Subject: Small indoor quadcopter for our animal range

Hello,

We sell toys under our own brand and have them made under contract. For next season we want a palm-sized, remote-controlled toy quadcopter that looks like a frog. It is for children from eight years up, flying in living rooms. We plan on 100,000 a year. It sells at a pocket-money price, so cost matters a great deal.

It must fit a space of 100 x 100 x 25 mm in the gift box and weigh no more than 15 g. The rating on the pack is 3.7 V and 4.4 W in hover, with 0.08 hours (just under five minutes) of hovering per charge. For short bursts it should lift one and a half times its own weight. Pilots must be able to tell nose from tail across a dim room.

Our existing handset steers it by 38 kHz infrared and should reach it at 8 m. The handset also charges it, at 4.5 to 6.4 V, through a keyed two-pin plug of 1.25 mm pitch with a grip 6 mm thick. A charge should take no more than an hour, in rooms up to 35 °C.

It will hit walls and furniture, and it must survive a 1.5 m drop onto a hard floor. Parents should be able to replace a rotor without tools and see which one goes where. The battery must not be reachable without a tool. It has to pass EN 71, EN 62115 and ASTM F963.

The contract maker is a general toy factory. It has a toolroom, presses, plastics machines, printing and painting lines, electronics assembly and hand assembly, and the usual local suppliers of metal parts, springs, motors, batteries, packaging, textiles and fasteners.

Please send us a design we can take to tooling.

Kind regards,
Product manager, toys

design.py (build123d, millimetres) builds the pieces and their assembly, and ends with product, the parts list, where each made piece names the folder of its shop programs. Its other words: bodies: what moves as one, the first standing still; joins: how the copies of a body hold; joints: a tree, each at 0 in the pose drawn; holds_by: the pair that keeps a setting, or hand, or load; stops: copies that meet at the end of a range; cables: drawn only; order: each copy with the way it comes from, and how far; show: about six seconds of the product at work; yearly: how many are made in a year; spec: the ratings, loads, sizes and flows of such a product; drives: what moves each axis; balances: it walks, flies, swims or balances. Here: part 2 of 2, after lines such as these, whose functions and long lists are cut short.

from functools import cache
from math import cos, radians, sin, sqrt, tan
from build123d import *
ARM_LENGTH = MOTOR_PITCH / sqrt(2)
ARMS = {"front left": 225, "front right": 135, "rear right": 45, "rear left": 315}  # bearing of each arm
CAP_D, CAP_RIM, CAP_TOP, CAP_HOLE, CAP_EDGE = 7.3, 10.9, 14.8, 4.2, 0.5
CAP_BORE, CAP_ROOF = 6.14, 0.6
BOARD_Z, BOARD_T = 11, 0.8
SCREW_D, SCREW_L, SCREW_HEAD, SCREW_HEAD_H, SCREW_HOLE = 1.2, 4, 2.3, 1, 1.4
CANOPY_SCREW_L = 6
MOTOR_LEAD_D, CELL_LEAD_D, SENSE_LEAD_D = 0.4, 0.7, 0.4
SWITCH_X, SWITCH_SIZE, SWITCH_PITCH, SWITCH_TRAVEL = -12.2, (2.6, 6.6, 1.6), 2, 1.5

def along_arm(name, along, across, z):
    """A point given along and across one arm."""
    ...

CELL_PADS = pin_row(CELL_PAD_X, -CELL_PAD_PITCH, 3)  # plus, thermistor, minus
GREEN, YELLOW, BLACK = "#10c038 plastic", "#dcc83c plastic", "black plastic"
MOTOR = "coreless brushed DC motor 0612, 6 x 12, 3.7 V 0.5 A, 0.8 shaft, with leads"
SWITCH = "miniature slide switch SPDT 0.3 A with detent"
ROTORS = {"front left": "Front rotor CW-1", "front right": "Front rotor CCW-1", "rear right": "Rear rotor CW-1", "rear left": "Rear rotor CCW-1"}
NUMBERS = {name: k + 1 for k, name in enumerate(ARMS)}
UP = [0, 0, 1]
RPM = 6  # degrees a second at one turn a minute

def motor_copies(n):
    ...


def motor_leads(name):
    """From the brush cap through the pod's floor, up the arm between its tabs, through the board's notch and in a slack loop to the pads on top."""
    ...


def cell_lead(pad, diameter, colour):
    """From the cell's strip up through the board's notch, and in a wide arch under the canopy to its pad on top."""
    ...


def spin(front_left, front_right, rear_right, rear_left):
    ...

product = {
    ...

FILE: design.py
    "pieces": {
        "Frame": {"folder": "frame", "material": "PA6", "finish": GREEN},
        "Canopy": {"folder": "canopy", "material": "PP", "finish": GREEN},
        "Guard": {"folder": "guard", "material": "PA6", "finish": GREEN},
        "Front rotor CW": {"folder": "rotor_cw", "material": "PA6", "finish": YELLOW},
        "Front rotor CCW": {"folder": "rotor_ccw", "material": "PA6", "finish": YELLOW},
        "Rear rotor CW": {"folder": "rotor_cw", "material": "PA6", "finish": BLACK},
        "Rear rotor CCW": {"folder": "rotor_ccw", "material": "PA6", "finish": BLACK},
        "Control board": {"folder": "control_board", "material": "FR4", "finish": "#1c6b35 plastic"},
        "Foam pad": {"folder": "foam_pad", "material": "foam", "finish": "black foam"},
        "Motor can": {"bought": MOTOR, "material": "steel", "finish": "nickel", "grams": 0.45},
        "Motor magnet": {"bought": MOTOR, "material": "NdFeB", "finish": "blackened steel", "grams": 0.5},
        "Motor bush": {"bought": MOTOR, "material": "sintered bronze", "finish": "bronze", "grams": 0.01},
        "Motor armature": {"bought": MOTOR, "material": "copper", "finish": "copper", "grams": 0.3},  # its shaft is steel and its hub plastic
        "Motor brush cap CW": {"bought": MOTOR, "material": "PA6", "finish": "white plastic", "grams": 0.03},
        "Motor brush cap CCW": {"bought": MOTOR, "material": "PA6", "finish": BLACK, "grams": 0.03},
        "Cell": {"bought": "lithium-polymer battery 651419, 3.7 V 0.1 Ah (0.37 Wh) 25C, 50C for 10 s, with protection circuit and 10k NTC thermistor, three leads", "finish": "aluminium", "grams": 2.6},
        "Board screw": {"bought": f"TAPPING {SCREW_D}x{SCREW_L}"},
        "Canopy screw": {"bought": f"TAPPING {SCREW_D}x{CANOPY_SCREW_L}"},
        "Eye LED": {"bought": "blue chip LED 0603, 3 V 20 mA", "finish": "#60c8ff plastic", "grams": 0.005},
        "Power switch": {"bought": SWITCH, "finish": "steel", "grams": 0.08},
        "Switch slider": {"bought": SWITCH, "finish": BLACK, "grams": 0.01},
        "Charge socket": {"bought": "two-pin socket, 1.25 mm pitch, upright, keyed, 1 A", "finish": "white plastic", "grams": 0.08},
        "Infrared receiver": {"bought": "infrared receiver module 38 kHz, 2.5 to 5.5 V", "finish": BLACK, "grams": 0.2},
    },
    "bodies": {"airframe": ["Frame-1"], **{f"{name} rotor": [ROTORS[name], f"Motor armature-{n}"] for name, n in NUMBERS.items()}, "slider": ["Switch slider-1"]},
    "joins": [
        *[join for name, n in NUMBERS.items() for join in (
            [f"Motor can-{n}", "Frame-1", "press"], [f"Guard-{n}", f"Motor can-{n}", "press"], [f"Guard-{n}", "Frame-1", "snap"],
            [ROTORS[name], f"Motor armature-{n}", "press"])],
        ["Canopy-1", "Frame-1", "snap"],
        ["Foam pad-1", "Cell-1", "glue"],  # by the pad's own adhesive
        *[[part, "Control board-1", "solder"] for part in ("Eye LED-1", "Eye LED-2", "Power switch-1", "Charge socket-1", "Infrared receiver-1")],
    ],
    "joints": [
        *[{"name": f"{name} rotor", "type": "hinge", "on": "airframe", "moves": f"{name} rotor", "at": along_arm(name, ARM_LENGTH, 0, CAP_TOP - CAP_ROOF), "axis": UP} for name in ARMS],
        {"name": "power", "type": "slide", "on": "airframe", "moves": "slider", "at": [SWITCH_X, SWITCH_TRAVEL / 2, BOARD_Z - 1], "axis": [0, 1, 0], "range": [-SWITCH_TRAVEL, 0],
         "holds_by": ["Switch slider-1", "Power switch-1"]},  # 0 is on; the detent is inside the switch
    ],
    "stops": [{"joint": "power", "at": end, "between": ["Switch slider-1", "Power switch-1"]} for end in (-SWITCH_TRAVEL, 0)],
    # It hovers at about 32,500 rpm and 0.115 mN m; full throttle takes 0.23 mN m and lifts about twice its weight.
    "drives": [{"joint": f"{name} rotor", "by": [f"Motor can-{n}", f"Motor armature-{n}"], "rated": 0.00015, "peak": 0.0004, "speed": 47000 * RPM} for name, n in NUMBERS.items()],
    "balances": True,
    # Rails: VBAT, the cell, 3.7 V: 1.3 A in hover, 2 A at full throttle, 3.5 A for 0.1 s when all four motors give their peak (the cell gives 2.5 A, and 5 A for 10 s);
    #   by two 28 AWG leads to the pads BT1 and through the 3.5 A fuse F1.
    #   VSW, from VBAT through the high-side MOSFET Q5, which the power switch SW1 turns on: motors, eye LEDs and regulator.
    #   +2V8, from the regulator U3, 15 mA: controller U1, inertial sensor U2 (I2C), infrared receiver U4 (three leads in the board).
    # Charging: VCHARGE, 4.5 to 6.4 V from the handset, by the socket J1 to the switching charger U5, 0.15 A to 4.2 V. U5 lies on top at the tail, beyond the cell, and reads the
    #   cell's own thermistor (yellow lead), with the switch on or off: it charges from 0 to 45 C only. Its loss of 0.11 W warms the cell by 3 K through the foam.
    # Motors: front left Q1, front right Q2, rear right Q3, rear left Q4, low side (5 A parts), by two 32 AWG leads in each arm to the pads M1 to M4:
    #   0.5 A each at full throttle, 0.87 A at peak, 1.2 A if blocked. U1 reads each current on a shunt (R21 to R24), holds it to the peak and their mean to 2.5 A in all,
    #   and stops all four when one stays over 0.7 A for 0.2 s; a blocked winding has warmed by 5 K then.
    # Stop: the switch cuts VSW; pull-downs hold the gates off in reset. There are no brakes or encoders.
    "cables": [*[lead for name in ARMS for lead in motor_leads(name)],
               *map(cell_lead, CELL_PADS, (CELL_LEAD_D, SENSE_LEAD_D, CELL_LEAD_D), ("red", "yellow", "black"))],
    "order": [
        {"put": ["Frame-1"]},
        # Each motor's leads go through its pod ahead of it, are pressed between the arm's tabs, and stand up out of the root window.
        *[{"put": motor_copies(n), "from": UP, "travel": 12} for n in NUMBERS.values()],
        {"put": ["Cell-1"], "from": UP, "travel": 12},  # its leads, with their ends taped, hang over the bay's right wall
        {"put": ["Foam pad-1"], "from": UP, "travel": 6},
        {"group": "electronics", "steps": [
            {"put": ["Control board-1"]},
            {"put": ["Eye LED-1", "Eye LED-2"], "from": UP, "travel": 4},
            {"put": ["Power switch-1", "Switch slider-1"], "from": [0, 0, -1], "travel": 5},
            {"put": ["Charge socket-1"], "from": [0, 0, -1], "travel": 6},
            {"put": ["Infrared receiver-1"], "from": UP, "travel": 8}]},
        {"put": ["@electronics"], "from": UP, "travel": 14},
        {"put": [f"Board screw-{n}" for n in (1, 2, 3)], "from": UP, "travel": 8},
        # All leads are now laid into the board's open notches and soldered to the pads on top, the cell's plus last, with the switch off.
        {"put": [f"Guard-{n}" for n in NUMBERS.values()], "from": UP, "travel": 13},
        {"put": ["Canopy-1"], "from": UP, "travel": 12},
        {"put": ["Canopy screw-1"], "from": UP, "travel": 12},
        {"put": list(ROTORS.values()), "from": UP, "travel": 8},
    ],
    "show": [
        {"move": {"power": -SWITCH_TRAVEL}, "seconds": 0.3},
        {"move": {"power": 0}, "seconds": 0.3},
        {"light": True, "seconds": 0.4},
        {"move": spin(2, 2, 2, 2), "seconds": 1.2, "steady": True},  # arming
        {"move": spin(7, 7, 7, 7), "seconds": 1.4, "steady": True},  # climb
        {"move": spin(10, 10, 12, 12), "seconds": 1.2, "steady": True},  # forward: the rear pair runs faster
        {"move": spin(15, 13, 17, 15), "seconds": 1.2, "steady": True},  # yaw: one diagonal runs faster
    ],
    "spec": {"size": [87, 87, 19], "grams": 13.4, "volts": 3.7, "watts": 4.4, "run_hours": 0.08, "use": "toy", "drop_mm": 1500},
}
